Hand-over after the growers' group visit.

They want an unmanned, battery-electric field robot that straddles a crop bed, carries and tows tools, and scouts the crop. Labour is short and tractors pack their soil. We'd build about 30 a year, each to order for one grower or research farm. Every customer fits his own tools, so he needs mounting points wherever he wants them, without drilling.

- Payload 300 kg. All of it may hang over the bed at a standstill, and up to 50 kg on the move.
- Tows 1,000 kg rolling on level ground. Trailers couple by a two-legged bridle with 12 mm shackle pins.
- Top speed 3 mph (1.34 m/s). Slopes to 10 degrees fully laden.
- Mean ground pressure below 35 kPa, laden.
- Beds are 500 to 800 mm wide. The canopy reaches 850 mm, late in the season 950 mm. Two people may reset the machine in the workshop.
- Their crop sensor (42 x 50 x 38 mm, 80 g, two M3 threads 30 mm apart on top) looks straight down, at least 750 mm ahead of the running gear and 1,150 mm above the ground.
- 24 hours between charges on light, intermittent work averaging 115 W.
- Travels on a 2,200 x 1,750 mm trailer bed. Mass below 200 kg.
- Rain, mud, dust and stones. Routine care with hand tools.
- Emergency stop to IEC 60204-1, within reach on either side of the bed. It halts within 1 m from top speed and must not tip. A dead robot can be pushed away.
- Parts and outside work below £9,000 a robot.

Our workshop has saws, a lathe, a milling machine, welding, a press brake and several kinds of 3D printer. Local firms do laser cutting, castings, mouldings, extrusions, rubber, springs, gears, heat treatment, coating and circuit boards.

# The design

**What the field asks**

I size for 200 kg of robot and 300 kg of payload: 4,905 N on the ground. Rolling resistance on soil I take as 0.1. A 10 degree slope then needs 852 + 483 = 1,335 N of pull. Towing 1,000 kg on the level, with 0.08 for the trailer's wheels, needs 785 + 490 = 1,275 N. Both last for minutes, so the drives must give them at their rating.

**Tracks, in two separate pods**

At 35 kPa the robot needs 0.14 m² of contact. Four wheels 150 mm wide would each need a patch 234 mm long, which is a 500 mm tyre squashed by 29 mm. Two such tyres in line are already a metre long, before battery and motor find a place. Two 150 mm rubber tracks with 560 mm between their outer road wheels give 0.168 m², or 29 kPa. They also steer by their difference in speed, without a steering joint.

Each track gets a pod 900 mm long and 250 mm wide, with battery, motor and controller. One shared battery would be simpler to charge, but its 110 A cables would have to cross the crop and follow every change of width. With two supplies, only a thin stop lead crosses.

**A bridge that changes size**

A welded portal would be stiff, but it fits one bed and has to be drilled for tools. I use stock aluminium T-slot profile: four 40 x 80 posts, two cross beams and two rails. The posts slide 100 mm in clamped collars, and one side frame slides 300 mm under the beams. Slot nuts end both travels.

With 300 kg hung in the middle, each beam bears 1,472 N. The ground reacts 650 mm either side, so the moment is 736 N x 0.65 m = 478 Nm. Counting only the outer skins, the section modulus is 5,400 mm³ and the stress 89 MPa, about half of what 6063-T6 bears.

The deck is profile too: eleven slats a pod, with M5 slots every 20 mm.

**Reaching ahead with the sensor**

A single tube would sway and twist. Two 25 x 3 mm tubes in a V brace each other sideways and rise to a tip 1,350 mm high. A 100 N knock down at the tip puts 50 Nm into each tube: 50,000 / 1,022 mm³ = 49 MPa.

**Pull from a cheap motor**

Industrial servo gearmotors would take much of the £9,000. Mass-produced 48 V hub motors give 30 Nm rated and 60 Nm peak, but measure 196 mm across, while the track sprocket is 162 mm. Driving the track directly, two would also give only 700 N rated. So the motor sits above the mud with its axle at 392 mm, and a 17:34 chain doubles its torque. After 3% chain loss, that is 58 Nm on an 85.9 mm radius: 675 N a side, 1,350 N together, and twice that at peak. At 298 rpm of the motor the track runs 1.34 m/s.

Peak chain pull is 60 Nm / 34.6 mm = 1,740 N, against the chain's 14 kN. A nylon case keeps most of the soil out, and an aluminium skid below it meets stones first.

**Keeping the track on in a turn**

The track has two rows of lugs. The idler and middle wheel run between them, and the first and last road wheels are twins outside them. That lets the first wheel overlap the idler, whose axle is only 113 mm away from its own although both are 150 mm across. A guide ring between the sprocket's discs holds the track sideways at the rear.

All wheels turn on two sealed 6004 bearings, behind shaft seals, on fixed 20 mm stainless axles. If the middle axle carries a whole pod's 2,453 N, each end takes 1,226 N at 35 mm from the plate's seat to the bearing's middle: 43 Nm, or 55 MPa.

Two 10 mm plates of 7075 aluminium carry the axles. With a plate's whole load on its middle wheel, the 36 mm rail sees 93 Nm, or 43 MPa. The inner plate ends in an eye for the shackle, so the trailer's pull goes straight into the track frames.

**Stopping without tipping**

Spring-applied 30 Nm brakes on the motors hold 1,397 N at the ground, enough for the 852 N of the laden slope. Dropped at speed with 60 kg on the beams, they would brake 226 kg at 0.63 g, and I estimate that it tips from 0.37 g. So they only hold. Every commanded stop, the emergency stop too, is first ramped at 0.12 g by the controllers: 1.14 s and 0.76 m from top speed. The brakes set 1.4 s after the command at the earliest. This is a category 1 stop. Relays command it, so no processor on the control boards can block it.

Each brake has two leads, one over the battery and one beside it, and every start proves both.

Each pod has a red button on a column at the front of its deck, near the outer edge. A hard-wired link stops both pods if either button is pressed or the link breaks. To push a dead robot, any 12 V battery on a pod's tool socket releases that pod's brake.

**Energy and the dry bay**

Two 51.2 V, 30 Ah packs hold 3,072 Wh; 24 hours at 115 W take 2,760 Wh. Battery, fuses, contactor and board sit in a closed bay, with foam tape in the slat seams and sealant at the ends. Seven glands lead the cables to the motor bay. The motor's leads leave through its hollow axle and are laid slack, because the motor slides to tighten the chain. The stop lead lies under covers in the slots of the rear posts and the rear beam, with a loop behind each of these posts for the height setting.

**Thirty a year, almost without tooling**

Panels, floors and frame plates are laser-cut, and the press brake folds the few that need it. Profiles are sawn. Hubs, rims and spacers are turned; collars and tension blocks are milled. The cases, housings, stop columns and boom joints are printed in PA12, because moulds would not pay at 30 to 60 pieces. The exception is the tyre: 360 a year justify one rubber mould, which cures it straight onto its rim.

Motors, brakes, batteries, tracks, bearings, brackets and all electrics but the control boards are bought.

**Assembly and care**

A pod is built outward from its inner panel: inner frame plate, sprocket, motor, chain and case, then the rear and middle wheels and the idler. The track goes on with the idler back in its slot, and the front road wheel follows. The outer frame plate, dry bay, deck and outer panel close it.

In service, the chain is tightened from the rear by two nuts and two jack screws. Two screws free the cover over the chain wheel. Each deck slat over the dry bay lifts out by its own eight screws.

**Check against the brief**

The trailer's brake called for below is not yet in the model that follows; it, the tilt test and the costing hold up the release.

- Payload 300 kg: to be tested. The pieces worked out stay below 90 MPa.
- 50 kg over the bed on the move: to be tested; planned for 60 kg.
- Towing: not met. The pull is to be tested; 1,275 N needed, 1,350 N rated. The eyes take 12 mm pins. In any commanded stop from top speed a trailer, slowed by 0.08 g alone, rolls 1.14 m, or further on hard ground, against the robot's 0.76 m, and rams it: it must get a brake that every such stop sets, matched to the ramp. How that brake is worked, fed and released, and how hard it grips with a full or an empty trailer, has still to be worked out.
- Speed: met, 1.34 m/s.
- Slope: to be tested. The pull has only 1% in hand at rating; the stopping ramp plus the slope make 0.30 g against the estimated 0.37 g, which a tilt test must first prove. A ramp of 0.15 g would make 0.33 g.
- Ground pressure: met, 29 kPa once the cleats have sunk in.
- Beds: met, 921 mm clear between the collars' screws at the widest and 621 mm at the narrowest.
- Canopy: met, 949 mm under the equipment box, 1,049 mm raised.
- Sensor: met, at least 837 mm ahead of the tracks and 1,312 mm up.
- 24 hours: met with new packs at 115 W, with 10% left; aged or cold packs are to be tested. Worn to 80%, they would last only 21 hours, so the care plan has them renewed before they fall below 90% (2,765 Wh). The released brakes and the contactors alone take 60 W. At full rated pull and speed the packs last under 1.7 hours. The equipment box has its own battery: 154 Wh at 5.3 W last up to 29 hours when new.
- Trailer bed: met, 1,915 x 1,574 mm over tow eyes and screw heads.
- Mass: to be weighed. I budgeted 145 kg, and the pieces now add up to about 166 kg.
- Weather and stones: to be tested. The skids are only 58 mm above the ground, the price of a chain case beside a low sprocket.
- Care with hand tools: met, though reaching the battery means lifting several slats.
- Emergency stop: to be tested for the 1 m, of which the ramp takes 0.76 m, and for tipping, by the tilt test. IEC 60204-1 asks for buttons at 600 mm and a safe place to stand. In the front walls they would be only 405 mm above the ground; the deck's 525 mm and the column's 125 mm put them at 650 mm, within reach from the side. Loads on the decks must leave them free. With a single lead to each brake, a break would drop that one brake without a ramp, at 0.32 g on one side, or 0.49 g down a 10 degree slope, where it would tip: hence the second lead by another route.
- Pushing a dead robot: to be tested; it needs 12 V on both pods' tool sockets at once.
- £9,000: not costed; parts and outside work must be priced and added up before release. Hub motors with a chain, stock profile and printed cases serve it.

design.py (build123d, millimetres) builds the pieces and their assembly, and ends with product, the parts list, where each made piece names the folder of its shop programs. Its other words: bodies: what moves as one, the first standing still; joins: how the copies of a body hold; joints: a tree, each at 0 in the pose drawn; stops: copies that meet at the end of a range; couples: gears, screws, belts and cables; rolls: how it runs on the floor; cables: drawn only; order: each copy with the way it comes from, and how far; show: about six seconds of the product at work; along: threaded on before the wire is fixed; carries: the load of its use; yearly: how many are made in a year; spec: the ratings, loads, sizes and flows of such a product; drives: what moves each axis; tools: tool points with their payload. Part 1 of 4:

FILE: design.py
"""Tracked field robot: two traction pods under a T-slot gantry, with a sensor boom.

x runs from the pods' front ends to the rear, z up from the floor. The left pod stands at -y.
Within a pod, v is the distance from its middle plane toward its outer side.
"""

from collections import defaultdict
from math import acos, atan2, cos, degrees, hypot, pi, radians, sin, sqrt, tan

from build123d import *


# ---------------------------------------------------------------- sizes

CLEAR = {3: 3.4, 4: 4.5, 5: 5.5, 6: 6.6, 8: 9, 10: 11}  # clearance holes by thread
PITCH = {3: 0.5, 4: 0.7, 5: 0.8, 6: 1, 8: 1.25, 10: 1.5}
CLEAR_STUD = 10.5  # for the M10 x 1 necks of aerials, switch and socket
EDGE = 0.5  # lead-in chamfer
EDGE_BREAK = 0.3  # on the open edges of panels, name plates, floors, rear covers and frame plates; cut but not drawn

# Pod shell
POD_L, POD_W, POD_TOP, POD_GAP, SHEET = 900, 250, 525, 1050, 3
POD_Y = (POD_GAP + POD_W) / 2
PANEL_OUT = POD_W / 2
PANEL_IN = PANEL_OUT - SHEET
CELL, SLAT_W, DECK_SLATS, CORE_TAP_DEPTH = 20, 80, 11, 12
SKIM, TAPE_SIZE, TAPE_AT = 0.7, (5, POD_W - 2 * SHEET, 1), 6  # one edge of each slat is skimmed; the gap takes the extrusion's tolerance and a foam tape
DECK_UNDER = POD_TOP - CELL
WALL_FOOT, BULKHEAD_X, SKIRT_Z = POD_TOP - 240, 570, 130
PLATE_Z, NOTCH_DEEP = POD_TOP - 120, 14
DECK_X = [CELL + SLAT_W * (k + 0.5) for k in range(DECK_SLATS)]
FRONT_Z = (POD_TOP - SLAT_W / 2, WALL_FOOT + SLAT_W / 2)
BULKHEAD_Z = (DECK_UNDER - SLAT_W / 2, WALL_FOOT + SLAT_W / 2)
CORES = [CELL * (k - 1.5) for k in range(4)]
DECK_CORES = [[(x + c, POD_TOP - CELL / 2) for c in CORES] for x in DECK_X]
FRONT_CORES = [(CELL / 2, z + c) for z in FRONT_Z for c in CORES]
BULKHEAD_CORES = [(BULKHEAD_X, z + c) for z in BULKHEAD_Z for c in CORES]
SLAT_SCREWS = [spot for cores in DECK_CORES for spot in cores] + FRONT_CORES + BULKHEAD_CORES
FLOOR_T = 4  # one diameter of thread for its M4 screws
FLOOR_UNDER, FLOOR_L, FLANGE_H, FLANGE_X = WALL_FOOT - FLOOR_T, BULKHEAD_X + CELL / 2, 22, (CELL + 0.5, BULKHEAD_X - CELL / 2 - 2)
FLOOR_END_HALF = PANEL_IN - 2 * FLOOR_T - 2  # its ends stop short of the bends
FLOOR_SCREWS = [(50 + 40 * k, WALL_FOOT + 7) for k in range(13)]
FRAME_BOLTS = [(x, 150) for x in (193, 313, 514, 632)]
TOWER_BOLT = (735, 465)
HEX_AF, HEX_PITCH, HEX_RISE, HEX_FIRST = 41, 56, 49, (59, 252)
HEX_ROWS = {-1: (3, 5, 7, 8), 0: (0, 1, 2, 5, 6, 7, 9, 10), 1: (10,), 2: (11,), 3: (9, 10), 4: (10,)}
NAME_AT, NAME_SIZE, NAME_T = (291, 402), (474, 110), 2
NAME_SCREWS = [(NAME_AT[0] + dx, NAME_AT[1] + dz) for dx in (-227, 0, 227) for dz in (-46, 46)]
NUT_DRIVER_HOLE = 36  # in the inner panel, before the motor's nut
CLINCH_HOLE = 5.4  # M4 self-clinching nuts
VENT_AT, VENT_SIZE, VENT_R, VENT_SCREW, VENT_BARS, VENT_FLANGE = (775, 400), (40, 136), 8, 80, 12, 1.5
TRIM_LEG, TRIM_WALL = 9, 2

# T-slot profiles, 20 series with slot 6 and 40 series with slot 8: slot mouth, lip, chamber half width, chamber depth, floor half width, floor depth, core hole, corner, wall
SLOT6 = dict(cell=20, mouth=6.2, lip=1.8, wide=5.5, deep=3.2, floor=2.6, bottom=6.1, core=4.2, corner=1.5, wall=1.8)
SLOT8 = dict(cell=40, mouth=8.2, lip=4.3, wide=10, deep=8.2, floor=5.9, bottom=12.3, core=6.8, corner=4, wall=2.4)

# Running gear
TRACK_W, TRACK_PITCH, TRACK_LINKS, BELT_T, CLEAT_H = 150, 60, 36, 10, 18
LUG_V, LUG_W, LUG_H, LUG_FOOT, LUG_TIP = 29, 15, 24, 28, 10
WHEEL_R, WHEEL_W, TWIN_V = 75, 36, 57
ROAD_X, ROAD_Z = (155, 435, 715), CLEAT_H + BELT_T + WHEEL_R
RAIL_Z = ROAD_Z + 50
IDLER_X, DRIVE_X, DRIVE_TEETH = 54, 864, 9
DRIVE_R = DRIVE_TEETH * TRACK_PITCH / (2 * pi) - BELT_T / 2  # where the belt lies on the discs
POCKET_W, POCKET_ROOT = 32, 55
FRAME_IN, FRAME_T, RAIL_H, RAIL_X = 100, 10, 36, (-6, 890)
FRAME_OUT = FRAME_IN + FRAME_T
SINK_D = 2.24 * 8  # ISO 10642 M8: the heads beside the chain lie flush
STANDOFF_D, STANDOFF_L, SPIGOT_L, SPIGOT_HOLE = 20, PANEL_IN - FRAME_OUT, 2.5, {8: 11, 10: 13.5}  # holes in the panels by thread
TOW_X, TOW_HOLE, TOW_RIM = 965, 13, 18  # for a 12 mm shackle pin
BEARING_BORE, BEARING_D, BEARING_W, RING_D = 20, 42, 12, 27  # 6004-2RS C3
BEARING_OUT, SEAL_W = 75, 7  # the bearings' outer faces; a shaft seal 26 x 42 x 7 stands 1 mm before each
HUB_HALF, HUB_D, HUB_BORE, WAIST_D, HUB_FLANGE_D, HUB_FLANGE_T = BEARING_OUT + 1 + SEAL_W, 52, 36, 46, 76, 10
SEAT_D = BEARING_D - 0.02  # N7 for a turning outer ring; the hub's shoulders and the clamped inner rings locate it
RIM_D, RIM_SEAT_D, RIM_LIP, RIM_WEB, RIM_DISH_D, RIM_PCD, RIM_SCREWS = 92, 87, 3, 6, (78, 82), 65, 4
AXLE_D, AXLE_HALF, PILOT_D, PILOT_END, AXLE_TAP = BEARING_BORE - 0.01, FRAME_IN - 0.2, 14, FRAME_OUT - 1.5, 20
AXLE_WASHER = (21, 8.4, 4)  # DIN 7349
SPACER_D, SPACER_BORE = 26, 20.2
BOSS_D, BOSS_HALF, BARREL_D, DISC_PCD, BOLT_RING, BOSS_TAP = 104, LUG_V - LUG_W / 2, 72, 90, 6, 14
GUIDE_R, GUIDE_PLAY, GUIDE_CHEEK = 76, 2, 6  # the ring between the rows of lugs
IDLER_TRAVEL = (-18, 70)  # forward it takes up 34 mm of track; back, with the front road wheel out, the lugs lift over the tyres
TENSION_T, TENSION_NOSE, TENSION_TAP, TENSION_SEAT, ROD_LIFT, ROD_L, LUG_L, LUG_T, LUG_SCREW = 11, 22, 11, (15, 4.5), 6, 60, 16, 14, 11.5

# Motor, chain and brake
CHAIN_PITCH, CHAIN_LINKS, ROLLER_D, CHAIN_INSIDE, CHAIN_V = 12.7, 66, 7.77, 4.76, -89.5  # 415H, 14 kN
PINION_TEETH, WHEEL_TEETH, TOOTH_W = 17, 34, 4
TOOTH_RELIEF, RELIEF_ANGLE = 0.8, 30  # ISO 606 side relief: on both faces, it leads the tips in between the chain's inner plates
CHAIN_FACE = CHAIN_V + TOOTH_W / 2
WHEEL_PILOT_D, WHEEL_PCD, HARD_PLAY = 46, 60, 0.15  # play of the hardened sprockets on their pilots
MOTOR_X, MOTOR_Z, MOTOR_D, MOTOR_HALF, MOTOR_FACE = VENT_AT[0], 392, 196, 33, 45
SLIDE_ANGLE, MOTOR_SLIDE = 135, (-3, 14)  # up and forward: 12.7 mm on the centres, 3% of the chain
MOUNT_PCD, MOUNT_PILOT_D, MOUNT_D, MOUNT_TAP = 44, 34, 55, 15  # six-bolt hub face
TORQUE_FLANGE, TORQUE_TONGUE, JACK_FACE, JACK_L = (48, 34, 2), (44, 20, FRAME_T - 1), -45, 25  # the tongue ends 0.2 to 1.8 inside a rolled plate
MOTOR_AXLE_D, MOTOR_THREAD, MOTOR_FLATS, MOTOR_SHOULDER, MOTOR_WASHER, MOTOR_END = 20, 14, 10, FRAME_IN - TORQUE_FLANGE[2], (28, 15, 2.5), 119.5
TORQUE_SOCKET = (MOTOR_THREAD + 0.1, MOTOR_FLATS + 0.1)
LEAD_AXLE_D, LEAD_BORE, PHASE_D, MOTOR_LEAD_V = 30, 17, 7, 92  # the axle's hollow side
GROOVE_W, GROOVE_START, WEB_NOSE, WEB_FULL = 15, 70, 79, 86  # its two grooves, and the web between them
BRAKE_D, BRAKE_BACK, BRAKE_PCD, BRAKE_BORE, BRAKE_SHOULDER, PILLAR_D, PEG_SLOT = 130, 80, 112, 28, 67, 16, 10.4
BRAKE_HUB_D, BRAKE_NECK, BRAKE_HUB_L, BRAKE_HEX = 60, 6, 15, 51
BRAKE_BOLTS = [(MOTOR_X + BRAKE_PCD / 2 * cos(radians(SLIDE_ANGLE + a)), MOTOR_Z + BRAKE_PCD / 2 * sin(radians(SLIDE_ANGLE + a))) for a in (0, 120, 240)]
CHAIN_ANGLE, CHAIN_SPAN = degrees(atan2(MOTOR_Z - RAIL_Z, MOTOR_X - DRIVE_X)), hypot(MOTOR_X - DRIVE_X, MOTOR_Z - RAIL_Z)
CASE_HALF, CASE_SIDE, CASE_RIM, CASE_ROOM, CASE_GAP, CASE_EAR, CASE_BOSS = FRAME_IN + CHAIN_V, 1.5, 2.5, (81, 48), 1, (3, 12), 20  # the connecting link's clip passes either side
CASE_SCREWS, CASE_TURN = [(756, 205), (735, 290)], 45
CASE_SEAM, CASE_LAP, LAP_T, LAP_PLAY, CHAIN_COVER_BOSS, CHAIN_COVER_SCREWS = 110, 8, 2, 0.2, 14, [(937, 102), (945, 190)]
PEEP_AT, PEEP_SIZE = 70, (32, 12)  # the window for checking and oiling the chain, along the case's rear rim
SKID_T, SKID_Z, SKID_GAP, SKID_BOLTS = 20, 58, 1, [(782, 104), (822, 69), (903, 68)]
SKID_SOLE = [(760, 110, 4), (813, SKID_Z, 20), (914, SKID_Z, 20), (952, 84, 3)]
KEEL_WINDOW, KEEL_WINDOW_Z = (104, 26), 93

# Electrics
BATTERY_X, BATTERY_SIZE, STRAP_AT, STRAP_W, STRAP_T, STRAP_BED = 310, (300, 190, 150), 90, 30, 2, 1.5
STRAP_SCREW_V, STRAP_END_V, POST_V, POST_H, POST_LONG = 105, 113, 29, 125, 12
STRAP_PAD_SIZE, STRAP_GAP = (STRAP_W, 175, 5), 3.5  # a foam pad under each strap, and the gap that it is squeezed into
BOARD_X, UNIT_SCREW = 92, 45
BOARD_V, BOARD_SIZE, BOARD_T, BOARD_HOLE, BOARD_LIFT = -45, 100, 1.6, 44, 10
BOARD_PLUGS = {"supply": (-28, -41), "stop": (-10, -41), "contactor": (10, -41), "brake": (30, -41), "controller": (24, 38), "tool": (-24, 41), "aerial": (33, 12), "link": (-42, 5), "second brake": (40, -20)}
PLUG_LEADS = {"supply": 5, "stop": 6, "contactor": 3, "brake": 4, "controller": 4, "tool": 6, "aerial": 3, "link": 4, "second brake": 4}  # diameters
BASE_SCREWS = [(x, y) for x in (-30, 30) for y in (-57, 57)]
LID_GASKET_T, SQUEEZED = 2, 2 / 3  # closed-cell foam, and what is left of its thickness
LINK_AT, LINK_LIFT, LINK_MOUTH, LINK_NECK, LINK_WAY, LINK_CLIP_AT = (803, 447), 6.5, 11, 9, 14, (735, 478)  # the stop link's socket, behind the rear post
LINK_D, LINK_PLUG_D, LINK_PLUG_L, LINK_ELBOW, LINK_NOSE, LINK_BEAD = 5, 10, 15, 22, (7, 6), 0.4
FEED_FUSE_Z, FEED_FUSE_H, CLAMP_AT, CLAMP_SIZE, CLAMP_LEAD = BULKHEAD_Z[0] + CELL / 2, 18, (750, -60), (14, 40, 11), 10
CONVERTER_V, FUSE_AT, CONTACTOR_AT, FOOT_SCREW = 68, (505, -42), (505, 42), 31
GLAND_Z, GLAND_V, PLATE_SCREW_V = POD_TOP - 130, [36 * (k - 2.5) for k in range(6)], 80
GLANDS = [(v, 0) for v in GLAND_V] + [(-109, -17)]  # v, and height from the row; the last one passes the brake's second lead
CONTROLLER_SIZE, CONTROLLER_SCREW_V = (62, 170, 74), 94
HOUSING_W, HOUSING_H, SOCKET_REACH, SOCKET_V, SOCKET_Z, PRINT_WALL = 56, 76, 12, -72, 19, 3
HOUSING_SCREWS = [(SOCKET_V + dv, z) for dv in (7 - HOUSING_W / 2, HOUSING_W / 2 - 7) for z in (7 - HOUSING_H / 2, HOUSING_H / 2 - 7)]
COLUMN_V, COLUMN_H, COLUMN_D, COLUMN_BORE, COLUMN_FOOT, COLUMN_LEAD_HOLE = 85, 125, 44, 34, (78, 48, 6), 7  # puts the stop button 650 mm above the ground
COLUMN_SCREWS = [(x, y) for x in (-1.5 * CELL, 1.5 * CELL) for y in (-14, 14)]
PANEL_HOLE, GLAND_HOLE = 22.5, 16.5  # IEC 60947-5-1 mounting hole; M16 x 1.5 glands and sockets
COVER_X, COVER_FOOT, COVER_HALF, COVER_SLOT_X, ISOLATOR_AT = 886, 300, FRAME_OUT, 870, (-64, 439)
GUARD_Z, GUARD_V, TAB_V, TAB_W, TAB_Z, TAB_EDGE, DRIVER_HOLE = 280, (-77, 97), 62, 20, WALL_FOOT + 1.5 * CELL, 8, 12  # its mudguard
AERIAL_X, AERIAL_V, AERIAL_OFFSET = 750, 85, 8
SWITCH_BODY_L, SWITCH_STUD, SWITCH_STUD_L, STUD_H, AERIAL_STUD, SOCKET_L, FITTING_L, PLUG_H = 36, 11, 12, 10, 7, 16, 14, 7

# Gantry
POST_X, POST_L, BEAM_L, GANTRY_TOP, BAR, BAR_W = (120, 790), 1000, 1020, 1175, 40, 80
BEAM_UNDER = GANTRY_TOP - BAR
POST_Y = (BEAM_L - BAR) / 2
RAIL_L = POST_X[1] - POST_X[0] - BAR_W - 0.4
COLLAR_Z, COLLAR_H, COLLAR_W, COLLAR_FRONT, COLLAR_PLAY = (265, 475), 38, 90, 5, 0.4
COLLAR_BACK, COLLAR_NOTCH = POD_GAP / 2 - POST_Y, (24, 11)  # the notch passes the stop link and its plug
COLLAR_BOLTS = [(x + dx, z) for x in POST_X for z in COLLAR_Z for dx in (-BAR / 2, BAR / 2)]
BACKED_BOLTS = [(x, z) for x, z in COLLAR_BOLTS if x < BULKHEAD_X and z > WALL_FOOT]
FRAMED_BOLTS = [spot for spot in COLLAR_BOLTS if spot not in BACKED_BOLTS]
BACKING_SIZE = (120, 50, 6)
GUSSET_L, GUSSET_W, GUSSET_T, GUSSET_HOLES, NUT_L = 78, 38, 5, (20, 60), 20
CAP_PIN_D, CAP_PIN_L, CAP_DIAMOND = SLOT8["core"] + 0.04, 10, (4, 8)  # the end caps' pins; the diamond's diagonals, along and across the cap
GUSSET_MIDDLE, DOUBLE_NUT_L = sum(GUSSET_HOLES) / 2, BAR + NUT_L
SLOT_BAR_SIZE, SLOT_BAR_Z = (15, 6, COLLAR_Z[1] - COLLAR_Z[0] + NUT_L), sum(COLLAR_Z) / 2
RAISE_BY, NARROW_BY = 100, 300  # from the lowest setting, where the posts end above the skirts' edge
BEAM_FACE, BEAM_Z = POST_X[0] - BAR_W / 2, GANTRY_TOP - BAR / 2
REAR_FACE, LINK_SLOT_X = POST_X[1] + BAR_W / 2, POST_X[1] + BAR / 2
POST_COVER_Z, BEAM_COVER_HALF, SLOT_CLIP_SIZE, POST_CLIP_Z, BEAM_CLIP_Y = (570, 990), 240, (16, 14, 10), 1120, POST_Y - NARROW_BY / 2 - 40

# Boom and box
TUBE_D, TUBE_WALL, TUBE_L, BOOM_RISE, BOOM_TOE, BOOM_ROOT = 25, 3, 1010, 12.7, 17.5, (66, 319, 1113)
SOCKET_D, CHEEK, TUBE_SCREW, TUBE_PILOT, ROOT_SCREW_Y, GRIP = 25.4, 19, 14, 3.5, 316, 9
ROOT_KEYS = ((-10, 4), (20, 7))  # place outward from the root's screw, and width
BUSH_D, BUSH_BORE, BUSH_FLANGE_D, BUSH_FLANGE_T = 14, 8.5, 24, 2
TIP_X, TIP_Z, TIP_NOSE, TIP_SCREWS = (-882, -845), (1312, 1350), -932, (-872, -855)
SENSOR_SIZE, SENSOR_SCREW_Y, SENSOR_SEAM, SENSOR_STEP = (42, 50, 38), 15, 21, 3
SENSOR_X = TIP_X[0] - 1 - SENSOR_SIZE[0] / 2
BOX_AT, BOX_LEAN, BOX_SIZE, LID_H, LID_SLOPE = (53, 0, 965), 6, (150, 236, 200), 14, 22
CRADLE_T, CRADLE_LUG_Y, CRADLE_LUG_W, CRADLE_WINDOW, CRADLE_SCREWS = 9, 95, 36, (160, 116), [(y, z) for y in (-70, 70) for z in (35, 135)]
LID_SCREWS = [(x, y) for x in (-8, 8 - BOX_SIZE[0]) for y in (8 - BOX_SIZE[1] / 2, BOX_SIZE[1] / 2 - 8)]
LENS_Z, LENS_SIZE, DISPLAY_AT, DISPLAY_SIZE = 160, (92, 13), (-100, 160), (36, 42)
BOX_SWITCH_AT, BOX_SOCKET_AT, BOX_AERIAL_AT, BOX_LEAD_AT = (-129, 170), (-47, 172), (-75, 175), (-40, 110)
BOX_FLOOR, BOX_UNIT_Y, BOX_UNIT_SCREW = 12, 55, 56
LID_DIMPLES, DIMPLE_D, DIMPLE_Z = [(20 * k - BOX_SIZE[0] / 2, 14 - BOX_SIZE[1] / 2) for k in (-1, 0, 1)], 3, 8.5
BOX_LEDGE, LID_BOSS, LID_LAND, LID_SEAT = 7, 12, 1.5, 5
CLIP_Y, CLIP_H = (-240, -110), 10


# ---------------------------------------------------------------- sketches that several pieces share

def outline(corners, plane=Plane.XY):
    """A polygon through (u, w) or (u, w, corner radius)."""
    area = sum(a[0] * b[1] - a[1] * b[0] for a, b in zip(corners, corners[1:] + corners[:1]))
    with BuildSketch(plane) as sketch:
        Polygon(*[c[:2] for c in (corners if area > 0 else corners[::-1])], align=None)
        for u, w, radius in (c for c in corners if len(c) > 2):
            fillet(sketch.vertices().sort_by_distance((u, w, 0))[0], radius)
    return sketch.sketch


def chamfered(corners):
    """Corners (r, z) or (r, z, chamfer) as plain points."""
    points = []
    for before, here, after in zip(corners[-1:] + corners, corners, corners[1:] + corners[:1]):
        for other in (before, after) if len(here) > 2 else (here,):
            share = here[2] / hypot(other[0] - here[0], other[1] - here[1]) if len(here) > 2 else 0
            points.append((here[0] + (other[0] - here[0]) * share, here[1] + (other[1] - here[1]) * share))
    return points


def half_section(corners):
    return outline(chamfered(corners), Plane.XZ)


def both_ways(half):
    """A section that is given for z > 0, completed by its mirror image."""
    return half + [(c[0], -c[1], *c[2:]) for c in half[::-1]]


def ring_of(pcd, count, first=0):
    return [(pcd / 2 * cos(radians(first) + 2 * pi * k / count), pcd / 2 * sin(radians(first) + 2 * pi * k / count)) for k in range(count)]


def profile_corners(cells, cell, mouth, lip, wide, deep, floor, bottom, core, corner, wall):
    """Outline, voids and core centres of a T-slot profile that is one cell thick."""
    centres, half = [cell * (k - (cells - 1) / 2) for k in range(cells)], cell / 2
    side = [(-mouth / 2 - EDGE, 0), (-mouth / 2, EDGE), (-mouth / 2, lip), (-wide, lip), (-wide, deep), (-floor, bottom)]
    slot = side + [(-a, d) for a, d in side[::-1]]
    end = centres[-1] + half
    run = [(c + a, d - half) for c in centres for a, d in slot] + [(end, -half, corner)] + [(end - d, a) for a, d in slot] + [(end, half, corner)]
    rib, web = half - wide - wall, half - bottom - floor
    quarter = [(bottom, floor), (rib, half - rib - web), (rib, half - wall)]
    upper = quarter + [(-a, b) for a, b in quarter[::-1]]
    voids = [[(c + half + a, b) for a, b in upper + [(a, -b) for a, b in upper[::-1]]] for c in centres[:-1]]
    if cell == BAR:
        near, far = wide + wall, half - wall
        voids += [[(i * (centres[-1] + a), j * b) for a, b in ((near, near), (far, near), (far, far - 1), (far - 1, far), (near, far))] for i in (-1, 1) for j in (-1, 1)]
    return run + [(-c[0], -c[1], *c[2:]) for c in run], voids, centres


def profile(cells, series):
    corners, voids, centres = profile_corners(cells, **series)
    with BuildSketch() as sketch:
        add(outline(corners))
        for void in voids:
            add(outline(void), mode=Mode.SUBTRACT)
        with Locations([(c, 0) for c in centres]):
            Circle(series["core"] / 2, mode=Mode.SUBTRACT)
    return sketch.sketch


def wraps(wheels):
    """For a belt that runs anticlockwise round wheels (x, z, r, ...): the angles at which it meets and leaves each."""
    leaves = [atan2(b[1] - a[1], b[0] - a[0]) - acos((a[2] - b[2]) / hypot(b[0] - a[0], b[1] - a[1])) for a, b in zip(wheels, wheels[1:] + wheels[:1])]
    return [(meet, meet + (leave - meet) % (2 * pi)) for meet, leave in zip(leaves[-1:] + leaves, leaves)]


def on_wheel(wheel, angle, grow=0):
    return wheel[0] + (wheel[2] + grow) * cos(angle), wheel[1] + (wheel[2] + grow) * sin(angle)


def wrapped(wheels, grow=0):
    """The area that a belt round the wheels shuts in."""
    arcs = [[on_wheel(w, t, grow) for t in (a, (a + b) / 2, b)] for w, (a, b) in zip(wheels, wraps(wheels))]
    with BuildSketch() as sketch:
        with BuildLine():
            for arc, following in zip(arcs, arcs[1:] + arcs[:1]):
                ThreePointArc(*arc)
                Line(arc[-1], following[0])
        make_face()
    return sketch.sketch


def band(wheels, inner, outer):
    """The side view of a belt, from inner to outer about its pitch line."""
    with BuildSketch() as sketch:
        add(wrapped(wheels, outer))
        add(wrapped(wheels, inner), mode=Mode.SUBTRACT)
    return sketch.sketch


def links(wheels, count, shift=0):
    """(x, z, outward angle in degrees) of each link on the pitch line; one lies at the rear of the first wheel.
    A wheel is (x, z, pitch radius, links in a full turn)."""
    angles, runs = wraps(wheels), []
    for k, (wheel, (a, b)) in enumerate(zip(wheels, angles)):
        start, end = on_wheel(wheel, b), on_wheel(wheels[(k + 1) % len(wheels)], b)
        runs.append((wheel, a, b, (b - a) * wheel[3] / (2 * pi), start, end, hypot(end[0] - start[0], end[1] - start[1])))
    pitch = sum(r[6] for r in runs) / (count - sum(r[3] for r in runs))
    found = []
    for n in range(count):
        left = (n + shift + -angles[0][0] % (2 * pi) * wheels[0][3] / (2 * pi)) % count
        for wheel, a, b, seated, start, end, length in runs:
            if left <= seated:
                found.append((*on_wheel(wheel, a + (b - a) * left / seated), degrees(a + (b - a) * left / seated)))
                break
            share = (left - seated) * pitch / length
            if share <= 1:
                found.append((start[0] + (end[0] - start[0]) * share, start[1] + (end[1] - start[1]) * share, degrees(b)))
                break
            left -= seated + length / pitch
    return found


def pitch_radius(teeth):
    return CHAIN_PITCH / 2 / sin(pi / teeth)


TRACK_WHEELS = [(x, z, r + BELT_T / 2, 2 * pi * (r + BELT_T / 2) / TRACK_PITCH) for x, z, r in
                ((DRIVE_X, RAIL_Z, DRIVE_R), (IDLER_X, RAIL_Z, WHEEL_R), (ROAD_X[0], ROAD_Z, WHEEL_R), (ROAD_X[2], ROAD_Z, WHEEL_R))]
CHAIN_WHEELS = [(DRIVE_X, RAIL_Z, pitch_radius(WHEEL_TEETH), WHEEL_TEETH), (MOTOR_X, MOTOR_Z, pitch_radius(PINION_TEETH), PINION_TEETH)]
PINION_TURN = max(links(CHAIN_WHEELS, CHAIN_LINKS), key=lambda link: link[1])[2]


def chain_gap(teeth):
    """ISO 606 tooth gap on the x axis, a roller seat of 120 degrees and straight flanks: flank's tip and foot, root, seat radius."""
    seat, flank, open_by = ROLLER_D / 2 + 0.1, 5.5, radians(60)
    foot = (pitch_radius(teeth) - seat * cos(open_by), seat * sin(open_by))
    return (foot[0] + flank * sin(open_by), foot[1] + flank * cos(open_by)), foot, pitch_radius(teeth) - seat, seat


def chain_teeth(teeth):
    tip, a, root, _ = chain_gap(teeth)
    with BuildSketch() as sketch:
        with BuildLine():
            for k in range(teeth):
                turned = lambda u, w, n=k: Vector(u, w).rotate(Axis.Z, 360 * n / teeth)
                Line(turned(tip[0], -tip[1]), turned(a[0], -a[1]))
                ThreePointArc(turned(a[0], -a[1]), turned(root, 0), turned(*a))
                Polyline(turned(*a), turned(*tip), turned(tip[0], -tip[1], k + 1))
        make_face()
    return sketch.sketch


# ---------------------------------------------------------------- pod shell

SKIRT = [(0, 226, 8), (45, 172, 8), (68, 172, 8), (116, SKIRT_Z, 8), (745, SKIRT_Z, 8), (796, 168, 8), (849, 168, 8), (POD_L, 230, 8)]


def panel_blank():
    """What both side panels share: the outline and the rows of screws."""
    low, high = PLATE_Z - SLAT_W / 2, PLATE_Z + SLAT_W / 2
    with BuildSketch() as sketch:
        add(outline(SKIRT + [(POD_L, POD_TOP, 2), (0, POD_TOP, 2), (0, high, 2), (NOTCH_DEEP, high, 6), (NOTCH_DEEP, low, 6), (0, low, 2)]))
        for spots, hole in ((SLAT_SCREWS, CLEAR[5]), (FLOOR_SCREWS, CLEAR[4]), (FRAME_BOLTS, SPIGOT_HOLE[10])):
            with Locations(spots):
                Circle(hole / 2, mode=Mode.SUBTRACT)
    return sketch.sketch


def make_outer_panel():
    hexagons = [(HEX_FIRST[0] + HEX_PITCH * (k + row % 2 / 2), HEX_FIRST[1] + HEX_RISE * row) for row, ks in HEX_ROWS.items() for k in ks]
    with BuildPart() as panel:
        extrude(panel_blank(), SHEET)
        with BuildSketch():
            with Locations(hexagons):
                RegularPolygon(HEX_AF / 2, 6, major_radius=False, rotation=30)
            with Locations(VENT_AT):
                RectangleRounded(*VENT_SIZE, VENT_R)
                with Locations((0, VENT_SCREW), (0, -VENT_SCREW)):
                    Circle(CLEAR[3] / 2)
            with Locations(NAME_SCREWS):
                Circle(CLINCH_HOLE / 2)
            with Locations(TOWER_BOLT):
                Circle(SPIGOT_HOLE[8] / 2)
        extrude(amount=SHEET, mode=Mode.SUBTRACT)
    return panel.part


def make_inner_panel():
    with BuildPart() as panel:
        extrude(panel_blank(), SHEET)
        for spots, hole in ((BACKED_BOLTS, CLEAR[8]), (FRAMED_BOLTS, SPIGOT_HOLE[8]), ([LINK_AT], CLEAR_STUD)):
            with Locations(spots):
                Hole(hole / 2)
        with Locations((MOTOR_X, MOTOR_Z)):
            Hole(NUT_DRIVER_HOLE / 2)  # for the driver at assembly; in service a spanner reaches the motor's nuts from the rear
    return panel.part


def make_slat(x=0, v=0, hole=None):
    with BuildPart() as slat:
        extrude(profile(4, SLOT6), PANEL_IN, both=True)
        split(bisect_by=Plane.YZ.offset(SKIM - SLAT_W / 2))
        with Locations([(c, 0, end * (PANEL_IN - CORE_TAP_DEPTH / 2)) for c in CORES for end in (-1, 1)]):
            Cylinder(5 / 2, CORE_TAP_DEPTH, mode=Mode.SUBTRACT)
        if hole:
            with Locations(Location((x, 0, v), (90, 0, 0))):
                Hole(hole / 2)
    return slat.part


def make_aerial_slat():
    return make_slat(AERIAL_X - DECK_X[-2], AERIAL_V, CLEAR_STUD)


def make_stop_slat():
    """The stop button's lead passes between two slots, so water in them can't follow it."""
    return make_slat(0, COLUMN_V, COLUMN_LEAD_HOLE)


FLOOR_TAPS = ([(BATTERY_X + dx, v) for dx in (-STRAP_AT, STRAP_AT) for v in (-STRAP_SCREW_V, STRAP_SCREW_V)],
              [(BOARD_X + dx, CONVERTER_V) for dx in (-UNIT_SCREW, UNIT_SCREW)],
              [(BOARD_X + x, BOARD_V + y) for x, y in BASE_SCREWS],
              [(x, v + dv) for x, v in (FUSE_AT, CONTACTOR_AT) for dv in (-FOOT_SCREW, FOOT_SCREW)])


def make_floor():
    """A tray with both long edges folded up; a 2 mm weep is left at each rear corner. Both pods have it the same way round."""
    t = FLOOR_T
    half = [(PANEL_IN, 0, 2 * t), (PANEL_IN, FLANGE_H), (PANEL_IN - t, FLANGE_H), (PANEL_IN - t, t, t)]
    with BuildPart() as floor:
        extrude(outline(half + [(-c[0], *c[1:]) for c in half[::-1]], Plane.YZ.offset(FLANGE_X[0])), FLANGE_X[1] - FLANGE_X[0])
        Box(FLOOR_L, 2 * FLOOR_END_HALF, t, align=(Align.MIN, Align.CENTER, Align.MIN))
        with Locations([spot for group in FLOOR_TAPS for spot in group]):
            Hole(4 / 2)
        with Locations([Location((x, 0, z - FLOOR_UNDER), (90, 0, 0)) for x, z in FLOOR_SCREWS]):
            Hole(4 / 2)
    return floor.part


def make_name_plate():
    with BuildPart() as plate:
        with BuildSketch():
            with Locations(NAME_AT):
                RectangleRounded(*NAME_SIZE, 8)
        extrude(amount=NAME_T)
        with Locations(NAME_SCREWS):
            Hole(CLEAR[4] / 2)
    return plate.part


def make_vent():
    """A louvre that fills the slot over the motor's axle. z = 0 is the panel's inner face."""
    width, height = VENT_SIZE[0] - 0.6, VENT_SIZE[1] - 0.6
    step = (height - 6) / VENT_BARS
    with BuildPart() as vent:
        with BuildSketch():
            RectangleRounded(width + 12, 2 * VENT_SCREW + 16, VENT_R)
        extrude(amount=-VENT_FLANGE)
        with BuildSketch():
            RectangleRounded(width, height, VENT_R)
        extrude(amount=SHEET)
        with Locations((0, VENT_SCREW), (0, -VENT_SCREW)):
            Cylinder(4.5, 9, align=(Align.CENTER, Align.CENTER, Align.MAX))
            Hole(2.3 / 2)
        for k in range(VENT_BARS):
            y = step * (k - (VENT_BARS - 1) / 2)
            gap = [(y - 3.5, SHEET), (y + 1.5, SHEET), (y + 3.5, -VENT_FLANGE), (y + 0.5, -VENT_FLANGE)]
            extrude(outline(gap, Plane.YZ), width / 2 - 4, both=True, mode=Mode.SUBTRACT)
    return vent.part


def make_edge_trim():
    """Rubber U channel on the lower edge of the outer panel, in the panel's coordinates."""
    shape = outline(SKIRT + [(POD_L, 2 * POD_TOP), (0, 2 * POD_TOP)])
    with BuildSketch() as legs:
        offset(shape, TRIM_WALL)
        offset(outline([c[:2] for c in SKIRT] + [(POD_L, 2 * POD_TOP), (0, 2 * POD_TOP)]), -TRIM_LEG, mode=Mode.SUBTRACT)
        add(outline([(-10, 0), (POD_L + 10, 0), (POD_L + 10, DECK_UNDER - 2), (POD_L / 2, DECK_UNDER - 2), (POD_L / 2, FLOOR_UNDER - 1), (-10, FLOOR_UNDER - 1)]), mode=Mode.INTERSECT)
    with BuildPart() as trim:
        extrude(legs.sketch.moved(Pos(0, 0, -TRIM_WALL)), SHEET + 2 * TRIM_WALL, dir=(0, 0, 1))
        extrude(shape, SHEET, mode=Mode.SUBTRACT)
    return trim.part


SOCKET_PLATE_SCREWS = [(v, z) for v in (-PLATE_SCREW_V, PLATE_SCREW_V) for z in (-(SLAT_W + CELL) / 2, (SLAT_W + CELL) / 2)]
BULKHEAD_SCREWS = [(v, z) for v in (-PLATE_SCREW_V, PLATE_SCREW_V) for z in (-2 * CELL, 2 * CELL)]


def make_socket_plate():
    """Closes the front wall between its two slats. x is v."""
    with BuildPart() as plate:
        with BuildSketch():
            RectangleRounded(2 * PANEL_IN - 1, SLAT_W + 2 * CELL, 2)
            with Locations((SOCKET_V, 0)):
                RectangleRounded(HOUSING_W - 26, HOUSING_H - 10, 5, mode=Mode.SUBTRACT)
        extrude(amount=SHEET)
        with Locations(SOCKET_PLATE_SCREWS):
            Hole(CLEAR[5] / 2)
        with Locations(HOUSING_SCREWS):
            Hole(CLEAR[4] / 2)
    return plate.part


def make_socket_housing():
    """Carries the two sockets. x is v, z points forward from the socket plate."""
    with BuildPart() as housing:
        for wide, high, deep, mode in ((HOUSING_W, HOUSING_H, SOCKET_REACH, Mode.ADD), (HOUSING_W - 26, HOUSING_H - 8, SOCKET_REACH - PRINT_WALL, Mode.SUBTRACT)):
            with BuildSketch():
                with Locations((SOCKET_V, 0)):
                    RectangleRounded(wide, high, 3)
            extrude(amount=deep, mode=mode)
        with Locations((SOCKET_V, SOCKET_Z), (SOCKET_V, -SOCKET_Z)):
            Hole(GLAND_HOLE / 2)
        with Locations(HOUSING_SCREWS):
            Cylinder(3.2 / 2, 10.6, align=(Align.CENTER, Align.CENTER, Align.MIN), mode=Mode.SUBTRACT)
    return housing.part


def make_stop_column():
    """Lifts the stop button above the deck, which is z = 0. Its screws' heads lie sunk in the foot."""
    inside, outside, under = COLUMN_BORE / 2, COLUMN_D / 2, COLUMN_H - PRINT_WALL
    with BuildPart() as column:
        revolve(half_section([(inside, 0), (outside, 0), (outside, COLUMN_H, 1), (PANEL_HOLE / 2, COLUMN_H), (PANEL_HOLE / 2, under), (inside, under)]), Axis.Z)
        with BuildSketch():
            RectangleRounded(*COLUMN_FOOT[:2], 6)
            Circle(inside, mode=Mode.SUBTRACT)
        extrude(amount=COLUMN_FOOT[2])
        with Locations([(x, y, COLUMN_FOOT[2]) for x, y in COLUMN_SCREWS]):
            CounterBoreHole(CLEAR[5] / 2, 11 / 2, COLUMN_FOOT[2] - SHEET)
    return column.part


def make_bulkhead_plate():
    """x is v, y points down. The left pod has it turned over."""
    with BuildPart() as plate:
        with BuildSketch():
            RectangleRounded(2 * PANEL_IN - 1, 5 * CELL, 2)
        extrude(amount=SHEET)
        with Locations(BULKHEAD_SCREWS):
            Hole(CLEAR[5] / 2)
        with Locations([(v, -dz) for v, dz in GLANDS]):
            Hole(GLAND_HOLE / 2)
    return plate.part


COVER_LIP, GUARD_FRONT = COVER_SLOT_X - 12, FLOOR_L + 2 * SHEET + 2


def make_rear_cover(side):
    """Hangs from the last deck slat and carries the isolator, toward the robot's middle.
    Its foot runs forward between chain case and outer frame plate as a mudguard under the motor, to two tabs on the bulkhead."""
    t, back = SHEET, COVER_X + SHEET
    wall = [(COVER_LIP, DECK_UNDER), (COVER_LIP, DECK_UNDER - t), (COVER_X, DECK_UNDER - t, t), (COVER_X, COVER_FOOT), (back, COVER_FOOT), (back, DECK_UNDER, 2 * t)]
    guard = [(COVER_X, COVER_FOOT), (COVER_X, GUARD_Z + t, t), (GUARD_FRONT, GUARD_Z + t), (GUARD_FRONT, GUARD_Z), (back, GUARD_Z, 2 * t), (back, COVER_FOOT)]
    tab = [(GUARD_FRONT, GUARD_Z + t), (FLOOR_L + t, GUARD_Z + t, t), (FLOOR_L + t, TAB_Z + TAB_EDGE), (FLOOR_L, TAB_Z + TAB_EDGE), (FLOOR_L, GUARD_Z, 2 * t), (GUARD_FRONT, GUARD_Z)]
    with BuildPart() as cover:
        extrude(outline(wall, Plane.XZ), COVER_HALF, both=True)
        extrude(outline(guard, Plane.XZ.offset(-side * sum(GUARD_V) / 2)), (GUARD_V[1] - GUARD_V[0]) / 2, both=True)
        for y in (-TAB_V, TAB_V):
            extrude(outline(tab, Plane.XZ.offset(y)), TAB_W / 2, both=True)
        with Locations([(COVER_SLOT_X, y, DECK_UNDER) for y in (-PLATE_SCREW_V, PLATE_SCREW_V)]):
            Hole(CLEAR[5] / 2, t)
        with Locations(Location((back, side * ISOLATOR_AT[0], ISOLATOR_AT[1]), (0, 90, 0))):
            Hole(PANEL_HOLE / 2, t)
        for x, hole in ((FLOOR_L + t, CLEAR[5]), (back, DRIVER_HOLE)):
            with Locations([Location((x, y, TAB_Z), (0, 90, 0)) for y in (-TAB_V, TAB_V)]):
                Hole(hole / 2, t)
    return cover.part


def make_left_rear_cover():
    return make_rear_cover(-1)


def make_right_rear_cover():
    return make_rear_cover(1)


STRAP_HALF, STRAP_H = BATTERY_SIZE[1] / 2 - STRAP_BED, BATTERY_SIZE[2] - STRAP_BED + STRAP_GAP


def make_battery_strap():
    t = STRAP_T
    half = [(STRAP_HALF, STRAP_H, t), (STRAP_HALF, 0, 2 * t), (STRAP_END_V, 0), (STRAP_END_V, t), (STRAP_HALF + t, t, t), (STRAP_HALF + t, STRAP_H + t, 2 * t)]
    with BuildPart() as strap:
        extrude(outline(half + [(-c[0], *c[1:]) for c in half[::-1]], Plane.YZ), STRAP_W / 2, both=True)
        with Locations((0, -STRAP_SCREW_V), (0, STRAP_SCREW_V)):
            Hole(CLEAR[4] / 2)
    return strap.part


BOARD_HOLES = [(x, y) for x in (-BOARD_HOLE, BOARD_HOLE) for y in (-BOARD_HOLE, BOARD_HOLE)]


def make_board_base():
    """Lifts the varnished board off the floor, with its plugs open from above."""
    with BuildPart() as base:
        with BuildSketch():
            RectangleRounded(BOARD_SIZE, 2 * BASE_SCREWS[-1][1] + 12, 5)
        extrude(amount=PRINT_WALL)
        with Locations(BASE_SCREWS):
            Hole(CLEAR[4] / 2)
        with Locations([(x, y, BOARD_LIFT) for x, y in BOARD_HOLES]):
            Cylinder(7 / 2, BOARD_LIFT, align=(Align.CENTER, Align.CENTER, Align.MAX))
            Hole(2.3 / 2, BOARD_LIFT - 1.5)
    return base.part


def make_control_board():
    with BuildPart() as board:
        with BuildSketch():
            Rectangle(BOARD_SIZE, BOARD_SIZE)
        extrude(amount=BOARD_T)
        with Locations(BOARD_HOLES):
            Hole(3.2 / 2)
    return board.part


# ---------------------------------------------------------------- running gear

LUG_X = RAIL_X[0] + LUG_L / 2
LUG_SCREWS = [(LUG_X, RAIL_Z + dz) for dz in (-LUG_SCREW, LUG_SCREW)]
INNER_TAPS, INNER_DRILLS = {10: FRAME_BOLTS, 5: LUG_SCREWS + CASE_SCREWS}, {CLEAR[6]: SKID_BOLTS, CLEAR[5]: CHAIN_COVER_SCREWS}
OUTER_TAPS = {10: FRAME_BOLTS, 8: [TOWER_BOLT], 5: LUG_SCREWS}
SLIDE_WAY = (cos(radians(SLIDE_ANGLE)), sin(radians(SLIDE_ANGLE)))
SLIDE_L, SLIDE_MIDDLE = MOTOR_SLIDE[1] - MOTOR_SLIDE[0], sum(MOTOR_SLIDE) / 2
JACK_TAP = MOTOR_SLIDE[0] - TORQUE_TONGUE[0] / 2 - JACK_FACE


def slid(along, across=0, start=(MOTOR_X, MOTOR_Z)):
    """A point in side view, measured along the motor's slide and across it, up and to the rear."""
    return start[0] + along * SLIDE_WAY[0] + across * SLIDE_WAY[1], start[1] + along * SLIDE_WAY[1] - across * SLIDE_WAY[0]


RAIL_LOW, RAIL_HIGH = RAIL_Z - RAIL_H / 2, RAIL_Z + RAIL_H / 2


def frame_blank(tail, taps, ear=()):
    """What the track frame's sides share: a rail with three hangers and the idler's slot, and the motor tower.
    The torque block slides in the tower's window, pushed by a jack screw in the edge behind it."""
    low, high = RAIL_LOW, RAIL_HIGH
    hangers = [c for x in ROAD_X for c in ((x - 30, low, 8), (x - 16, ROAD_Z - 17, 14), (x + 16, ROAD_Z - 17, 14), (x + 30, low, 8))]
    tower = [(850, high, 15), (828, 270, 30), (*slid(JACK_FACE, -20), 8), (*slid(JACK_FACE, 58), 12), (828, 491, 12), (716, 491, 12), (703, 358, 30), (740, 220, 30), (725, high, 15)]
    with BuildPart() as plate:
        with BuildSketch():
            add(outline([(RAIL_X[0], low, 2), *hangers, *tail, *tower, *ear, (RAIL_X[0], high, 2)]))
            with Locations((IDLER_X + sum(IDLER_TRAVEL) / 2, RAIL_Z)):
                SlotCenterToCenter(IDLER_TRAVEL[1] - IDLER_TRAVEL[0], PILOT_D + 0.3, mode=Mode.SUBTRACT)
            with Locations(slid(SLIDE_MIDDLE)):
                RectangleRounded(TORQUE_TONGUE[0] + SLIDE_L, TORQUE_TONGUE[1] + 0.3, 2, rotation=SLIDE_ANGLE, mode=Mode.SUBTRACT)
        extrude(amount=FRAME_T)
        with Locations(Plane(origin=(*slid(JACK_FACE), FRAME_T / 2), z_dir=(-SLIDE_WAY[0], -SLIDE_WAY[1], 0))):
            Hole(5 / 2, JACK_TAP + 1)
        for thread, spots in taps.items():
            with Locations(spots):
                Hole(thread / 2)
    return plate.part


FIXED_AXLES = [(x, ROAD_Z) for x in ROAD_X] + [(DRIVE_X, RAIL_Z)]


def make_inner_frame_plate(side):
    """Also carries the lower collars, shuts the chain case, reaches below it as a keel for the skid, and ends in a tow eye, 153 mm above the ground."""
    x, top, end, (lug_x, lug_z), heel = POST_X[0], COLLAR_Z[0] + 14, TOW_X + TOW_RIM, CHAIN_COVER_SCREWS[1], SKID_SOLE[-1][0]
    ear = [(x + 40, RAIL_HIGH, 8), (x + 34, top, 10), (x - 34, top, 10), (x - 40, RAIL_HIGH, 8)]
    tail = [(SKID_SOLE[0][0], RAIL_LOW, 5), *SKID_SOLE, (heel, RAIL_LOW, 5), (end, RAIL_LOW, 10), (end, RAIL_HIGH, 10),
            (lug_x + 11, RAIL_HIGH, 5), (lug_x + 11, lug_z + 11, 10), (lug_x - 11, lug_z + 11, 10), (lug_x - 22, RAIL_HIGH, 5)]
    with BuildPart() as plate:
        add(frame_blank(tail, INNER_TAPS, ear))
        with BuildSketch():
            with Locations((DRIVE_X, RAIL_Z)):
                Circle(BARREL_D / 2 + 6)
        extrude(amount=FRAME_T)
        with BuildSketch():
            with Locations((DRIVE_X, KEEL_WINDOW_Z)):
                SlotOverall(*KEEL_WINDOW)
        extrude(amount=FRAME_T, mode=Mode.SUBTRACT)
        for hole, spots in (*INNER_DRILLS.items(), (LINK_WAY, [LINK_AT])):
            with Locations(spots):
                Hole(hole / 2)
        with Locations(FIXED_AXLES):
            Hole((PILOT_D + 0.3) / 2)
        with Locations((TOW_X, RAIL_Z)):
            Hole(TOW_HOLE / 2)
        with Locations([Location((x, y, FRAME_T * (side < 0)), (90 + 90 * side, 0, 0)) for x, y in FRAMED_BOLTS]):
            CounterSinkHole(CLEAR[8] / 2, SINK_D / 2, counter_sink_angle=90)
    return plate.part


def make_left_frame_plate():
    return make_inner_frame_plate(-1)


def make_right_frame_plate():
    return make_inner_frame_plate(1)


def make_outer_frame_plate():
    """The heads of the brake's three screws run in its slots: they take the brake's torque and go with the motor."""
    with BuildPart() as plate:
        add(frame_blank([(RAIL_X[1], RAIL_LOW, 10), (RAIL_X[1], RAIL_HIGH, 10)], OUTER_TAPS))
        with BuildSketch():
            add(outline([(762, 215, 10), (814, 215, 10), (783, 312, 10), (742, 312, 10)]))
            with Locations([slid(SLIDE_MIDDLE, start=spot) for spot in BRAKE_BOLTS]):
                SlotCenterToCenter(SLIDE_L, PEG_SLOT, rotation=SLIDE_ANGLE)
        extrude(amount=FRAME_T, mode=Mode.SUBTRACT)
        with Locations(FIXED_AXLES):
            Hole((PILOT_D + 0.3) / 2)
    return plate.part

def make_torque_block():
    """Steel, on the flats of the motor's axle. Its tongue passes the torque to a frame plate, and the axle's nut clamps its flange there."""
    with BuildPart() as block:
        with BuildSketch():
            RectangleRounded(*TORQUE_FLANGE[:2], 10)
        extrude(amount=TORQUE_FLANGE[2])
        with BuildSketch(Plane.XY.offset(TORQUE_FLANGE[2])):
            RectangleRounded(*TORQUE_TONGUE[:2], 3)
        extrude(amount=TORQUE_TONGUE[2])
        with BuildSketch():
            Rectangle(*TORQUE_SOCKET)
        extrude(amount=TORQUE_FLANGE[2] + TORQUE_TONGUE[2], mode=Mode.SUBTRACT)
    return block.part


def sleeve_section(outside, bore, length):
    return [(bore / 2, 0, 0.3), (outside / 2, 0, 0.3), (outside / 2, length, 0.3), (bore / 2, length, 0.3)]


SLEEVES = {"brake_pillar": (PILLAR_D, CLEAR[6], FRAME_IN - BRAKE_BACK - 0.2),
           "inner_spacer": (SPACER_D, SPACER_BORE, 2 * (BEARING_OUT - BEARING_W)), "outer_spacer": (SPACER_D, SPACER_BORE, FRAME_IN - BEARING_OUT)}


def make_sleeve(kind):
    with BuildPart() as sleeve:
        revolve(half_section(sleeve_section(*SLEEVES[kind])), Axis.Z)
    return sleeve.part


def standoff_section(thread):
    """z = 0 is the panel's inner face. The spigot is bonded in the panel's hole, so the standoff stays there."""
    bore, spigot = (thread + 0.5) / 2, (SPIGOT_HOLE[thread] - 0.25) / 2
    return [(bore, -SPIGOT_L, 0.3), (spigot, -SPIGOT_L, 0.3), (spigot, 0), (STANDOFF_D / 2, 0, 0.3), (STANDOFF_D / 2, STANDOFF_L, 0.3), (bore, STANDOFF_L, 0.3)]


def make_standoff(thread=10):
    with BuildPart() as standoff:
        revolve(half_section(standoff_section(thread)), Axis.Z)
    return standoff.part


def make_small_standoff():
    return make_standoff(8)


def make_brake_pillar():
    return make_sleeve("brake_pillar")


def make_inner_spacer():
    return make_sleeve("inner_spacer")


def make_outer_spacer():
    return make_sleeve("outer_spacer")


AXLE_END = [(AXLE_D / 2, AXLE_HALF, EDGE), (PILOT_D / 2, AXLE_HALF), (PILOT_D / 2, PILOT_END, EDGE)]


def make_axle():
    """Stands still: its end screws draw the frame plates onto the stack of spacers and inner rings."""
    with BuildPart() as axle:
        revolve(half_section(both_ways(AXLE_END + [(0, PILOT_END)])), Axis.Z)
        with Locations(Pos(0, 0, PILOT_END), Location((0, 0, -PILOT_END), (180, 0, 0))):
            Hole(8 / 2, AXLE_TAP)
            Hole((8 - PITCH[8]) / 2, AXLE_TAP + 4)
    return axle.part


def bearing_seat(mouth=HUB_HALF):
    """Seat for a shaft seal and a 6004, from its mouth inward."""
    return [(SEAT_D / 2, mouth, EDGE), (SEAT_D / 2, BEARING_OUT - BEARING_W), (HUB_BORE / 2, BEARING_OUT - BEARING_W)]


def flipped(corners):
    return [(c[0], -c[1], *c[2:]) for c in corners[::-1]]


NOSE_R = (HUB_D - 0.06) / 2  # pilot for the rims
TWIN_FACE = TWIN_V - RIM_WEB / 2
TWIN_HUB = both_ways([(WAIST_D / 2, TWIN_FACE - HUB_FLANGE_T), (HUB_FLANGE_D / 2, TWIN_FACE - HUB_FLANGE_T), (HUB_FLANGE_D / 2, TWIN_FACE, EDGE),
                      (NOSE_R, TWIN_FACE), (NOSE_R, HUB_HALF, 1), *bearing_seat()])
SINGLE_HUB = [(NOSE_R, -HUB_HALF, 1), (NOSE_R, -RIM_WEB / 2 - HUB_FLANGE_T), (HUB_FLANGE_D / 2, -RIM_WEB / 2 - HUB_FLANGE_T, EDGE), (HUB_FLANGE_D / 2, -RIM_WEB / 2, EDGE),
              (NOSE_R, -RIM_WEB / 2), (NOSE_R, HUB_HALF, 1), *bearing_seat(), *flipped(bearing_seat())]
BARREL_R, DRIVE_HUB_END = (BARREL_D - 0.06) / 2, CHAIN_FACE - TOOTH_W + 1
DRIVE_HUB = [((WHEEL_PILOT_D - HARD_PLAY) / 2, DRIVE_HUB_END, EDGE), ((WHEEL_PILOT_D - HARD_PLAY) / 2, CHAIN_FACE), (BARREL_R, CHAIN_FACE, 1), (BARREL_R, -BOSS_HALF), (BOSS_D / 2, -BOSS_HALF, EDGE),
             (BOSS_D / 2, BOSS_HALF, EDGE), (BARREL_R, BOSS_HALF), (BARREL_R, HUB_HALF, 1), *bearing_seat(), *flipped(bearing_seat(-DRIVE_HUB_END))]
RIM = both_ways([(RIM_SEAT_D / 2, WHEEL_W / 2 - RIM_LIP), (RIM_D / 2, WHEEL_W / 2 - RIM_LIP), (RIM_D / 2, WHEEL_W / 2, 1), (RIM_DISH_D[1] / 2, WHEEL_W / 2, 1),
                 (RIM_DISH_D[0] / 2, RIM_WEB / 2), (HUB_D / 2, RIM_WEB / 2, EDGE)])
CARRIER_L, CARRIER_BORE = -MOTOR_FACE - CHAIN_FACE, 25
CARRIER = [(MOUNT_PILOT_D / 2, 0, EDGE), (MOUNT_D / 2, 0, EDGE), (MOUNT_D / 2, CARRIER_L, EDGE), ((MOUNT_PILOT_D - HARD_PLAY) / 2, CARRIER_L),
           ((MOUNT_PILOT_D - HARD_PLAY) / 2, CARRIER_L + TOOTH_W - 1, EDGE), (CARRIER_BORE / 2, CARRIER_L + TOOTH_W - 1, EDGE), (CARRIER_BORE / 2, 5), (MOUNT_PILOT_D / 2, 5)]


def make_wheel_hub(section):
    with BuildPart() as hub:
        revolve(half_section(section), Axis.Z)
        with Locations(ring_of(RIM_PCD, RIM_SCREWS, 45)):
            Hole(5 / 2)
    return hub.part


def make_twin_hub():
    return make_wheel_hub(TWIN_HUB)


def make_single_hub():
    return make_wheel_hub(SINGLE_HUB)


def make_rim():
    with BuildPart() as rim:
        revolve(half_section(RIM), Axis.Z)
        with Locations(ring_of(RIM_PCD, RIM_SCREWS, 45)):
            Hole(CLEAR[5] / 2)
    return rim.part


DRIVE_HUB_TAPS = ((DISC_PCD, BOSS_HALF, 1), (DISC_PCD, -BOSS_HALF, -1), (WHEEL_PCD, CHAIN_FACE, -1))  # circle, face, the way it looks


def make_drive_hub():
    with BuildPart() as hub:
        revolve(half_section(DRIVE_HUB), Axis.Z)
        for pcd, face, way in DRIVE_HUB_TAPS:
            with Locations([Location((x, y, face), (90 - 90 * way, 0, 0)) for x, y in ring_of(pcd, BOLT_RING)]):
                Hole(6 / 2, BOSS_TAP)
                Hole((6 - PITCH[6]) / 2, BOSS_TAP + 3)
    return hub.part


def make_sprocket_disc():
    """Its pockets take one row of the track's lugs, and the belt lies on its teeth."""
    with BuildPart() as disc:
        with BuildSketch() as teeth:
            Circle(DRIVE_R - 0.02)
            with PolarLocations(POCKET_ROOT + POCKET_W, DRIVE_TEETH):
                SlotOverall(2 * POCKET_W, POCKET_W, mode=Mode.SUBTRACT)
            fillet([v for v in teeth.vertices() if hypot(v.X, v.Y) > DRIVE_R - 1], 3)
        extrude(amount=LUG_W)
        Hole(BARREL_D / 2)
        with Locations(ring_of(DISC_PCD, BOLT_RING)):
            Hole(CLEAR[6] / 2)
    return disc.part


def make_guide_ring():
    """Clamped between the sprocket's discs; its cheeks run between the rows of lugs and hold the track sideways."""
    bore, face = BOSS_D / 2 + 0.2, BOSS_HALF - GUIDE_PLAY
    half = [(POCKET_ROOT, face - GUIDE_CHEEK), (GUIDE_R, face - GUIDE_CHEEK), (GUIDE_R, face - 3), (GUIDE_R - 8, face), (POCKET_ROOT, face), (POCKET_ROOT, BOSS_HALF), (bore, BOSS_HALF, EDGE)]
    with BuildPart() as ring:
        revolve(half_section(both_ways(half)), Axis.Z)
    return ring.part


def make_chain_sprocket(teeth, bore, pcd, thread):
    tip, run = hypot(*chain_gap(teeth)[0]), TOOTH_RELIEF / tan(radians(RELIEF_ANGLE))
    with BuildPart() as sprocket:
        extrude(chain_teeth(teeth), TOOTH_W, dir=(0, 0, 1))
        for face, inward in ((0, 1), (TOOTH_W, -1)):
            revolve(outline([(tip - run, face), (tip + run, face), (tip + run, face + 2 * inward * TOOTH_RELIEF)], Plane.XZ), Axis.Z, mode=Mode.SUBTRACT)
        Hole(bore / 2)
        with Locations(ring_of(pcd, BOLT_RING)):
            Hole(CLEAR[thread] / 2)
    return sprocket.part


def make_chain_wheel():
    return make_chain_sprocket(WHEEL_TEETH, WHEEL_PILOT_D, WHEEL_PCD, 6)


def make_pinion():
    return make_chain_sprocket(PINION_TEETH, MOUNT_PILOT_D, MOUNT_PCD, 5)


def make_pinion_carrier():
    with BuildPart() as carrier:
        revolve(half_section(CARRIER), Axis.Z)
        with Locations(ring_of(MOUNT_PCD, BOLT_RING)):
            Hole(CLEAR[5] / 2)
    return carrier.part


BRAKE_HUB = [(MOUNT_PILOT_D / 2, 0, EDGE), (BRAKE_HUB_D / 2, 0, EDGE), (BRAKE_HUB_D / 2, BRAKE_HUB_L, 2), (MOUNT_PILOT_D / 2, BRAKE_HUB_L, EDGE)]


def make_brake_hub():
    """On the motor's face. The brake's disc floats on its hexagon, and the brake's seal runs on its neck."""
    with BuildPart() as hub:
        revolve(half_section(BRAKE_HUB), Axis.Z)
        with BuildSketch(Plane.XY.offset(BRAKE_NECK)):
            Circle(BRAKE_HUB_D)
            RegularPolygon(BRAKE_HEX / 2, 6, major_radius=False, mode=Mode.SUBTRACT)
        extrude(amount=BRAKE_HUB_L, mode=Mode.SUBTRACT)
        with Locations(ring_of(MOUNT_PCD, BOLT_RING)):
            Hole(CLEAR[5] / 2)
    return hub.part


def in_case(x, z):
    """A point of the side view as the chain case has it: from the sprocket's axis, with x toward the motor's."""
    point = Vector(x - DRIVE_X, z - RAIL_Z).rotate(Axis.Z, -CHAIN_ANGLE)
    return point.X, point.Y


CASE_WHEELS = [(0, 0, CASE_ROOM[0])] + [(*in_case(*slid(along)), CASE_ROOM[1]) for along in MOTOR_SLIDE]
CASE_EAR_X = CASE_WHEELS[-1][0] + CASE_ROOM[1] + CASE_RIM + 5
REAR_RIM = wraps(CASE_WHEELS)[0][1]  # the way that the rear straight of the rim looks
RIM_OUT, RIM_UP = Vector(cos(REAR_RIM), sin(REAR_RIM)), Vector(-sin(REAR_RIM), cos(REAR_RIM))
PEEP = Plane(origin=RIM_OUT * (CASE_ROOM[0] + CASE_RIM) + RIM_UP * PEEP_AT, x_dir=RIM_UP, z_dir=RIM_OUT)


def case_half(way, *lugs):
    """The closed case on one side of both axes, way 1 being the front, with lugs on its rim. It leaves the motor its slide. Both pods have the same."""
    with BuildPart() as case:
        with BuildSketch():
            add([wrapped(CASE_WHEELS, CASE_RIM), *lugs])
        extrude(amount=CASE_HALF, both=True)
        extrude(wrapped(CASE_WHEELS), CASE_HALF - CASE_SIDE, both=True, mode=Mode.SUBTRACT)
        with BuildSketch():
            Circle(BARREL_D / 2 + CASE_GAP)
            with Locations(in_case(*slid(SLIDE_MIDDLE))):
                SlotCenterToCenter(SLIDE_L, MOUNT_D + 2 * CASE_GAP, rotation=SLIDE_ANGLE - CHAIN_ANGLE)
        extrude(amount=CASE_HALF, both=True, mode=Mode.SUBTRACT)
        split(bisect_by=Plane(origin=(0, 0, 0), z_dir=(0, way, 0)))
    return case.part


def case_bosses(spots, outside, hole):
    with BuildSketch() as bosses:
        with Locations([in_case(*spot) for spot in spots]):
            Circle(outside / 2)
            Circle(hole / 2, mode=Mode.SUBTRACT)
    return bosses.sketch


def case_ear(thick):
    return outline(both_ways([(CHAIN_SPAN, thick), (CASE_EAR_X + 5, thick)]))


def aslant(part):
    """It lies corner to corner in the printer."""
    with BuildPart() as turned:
        add(part, rotation=(0, 0, CASE_TURN))
    return turned.part
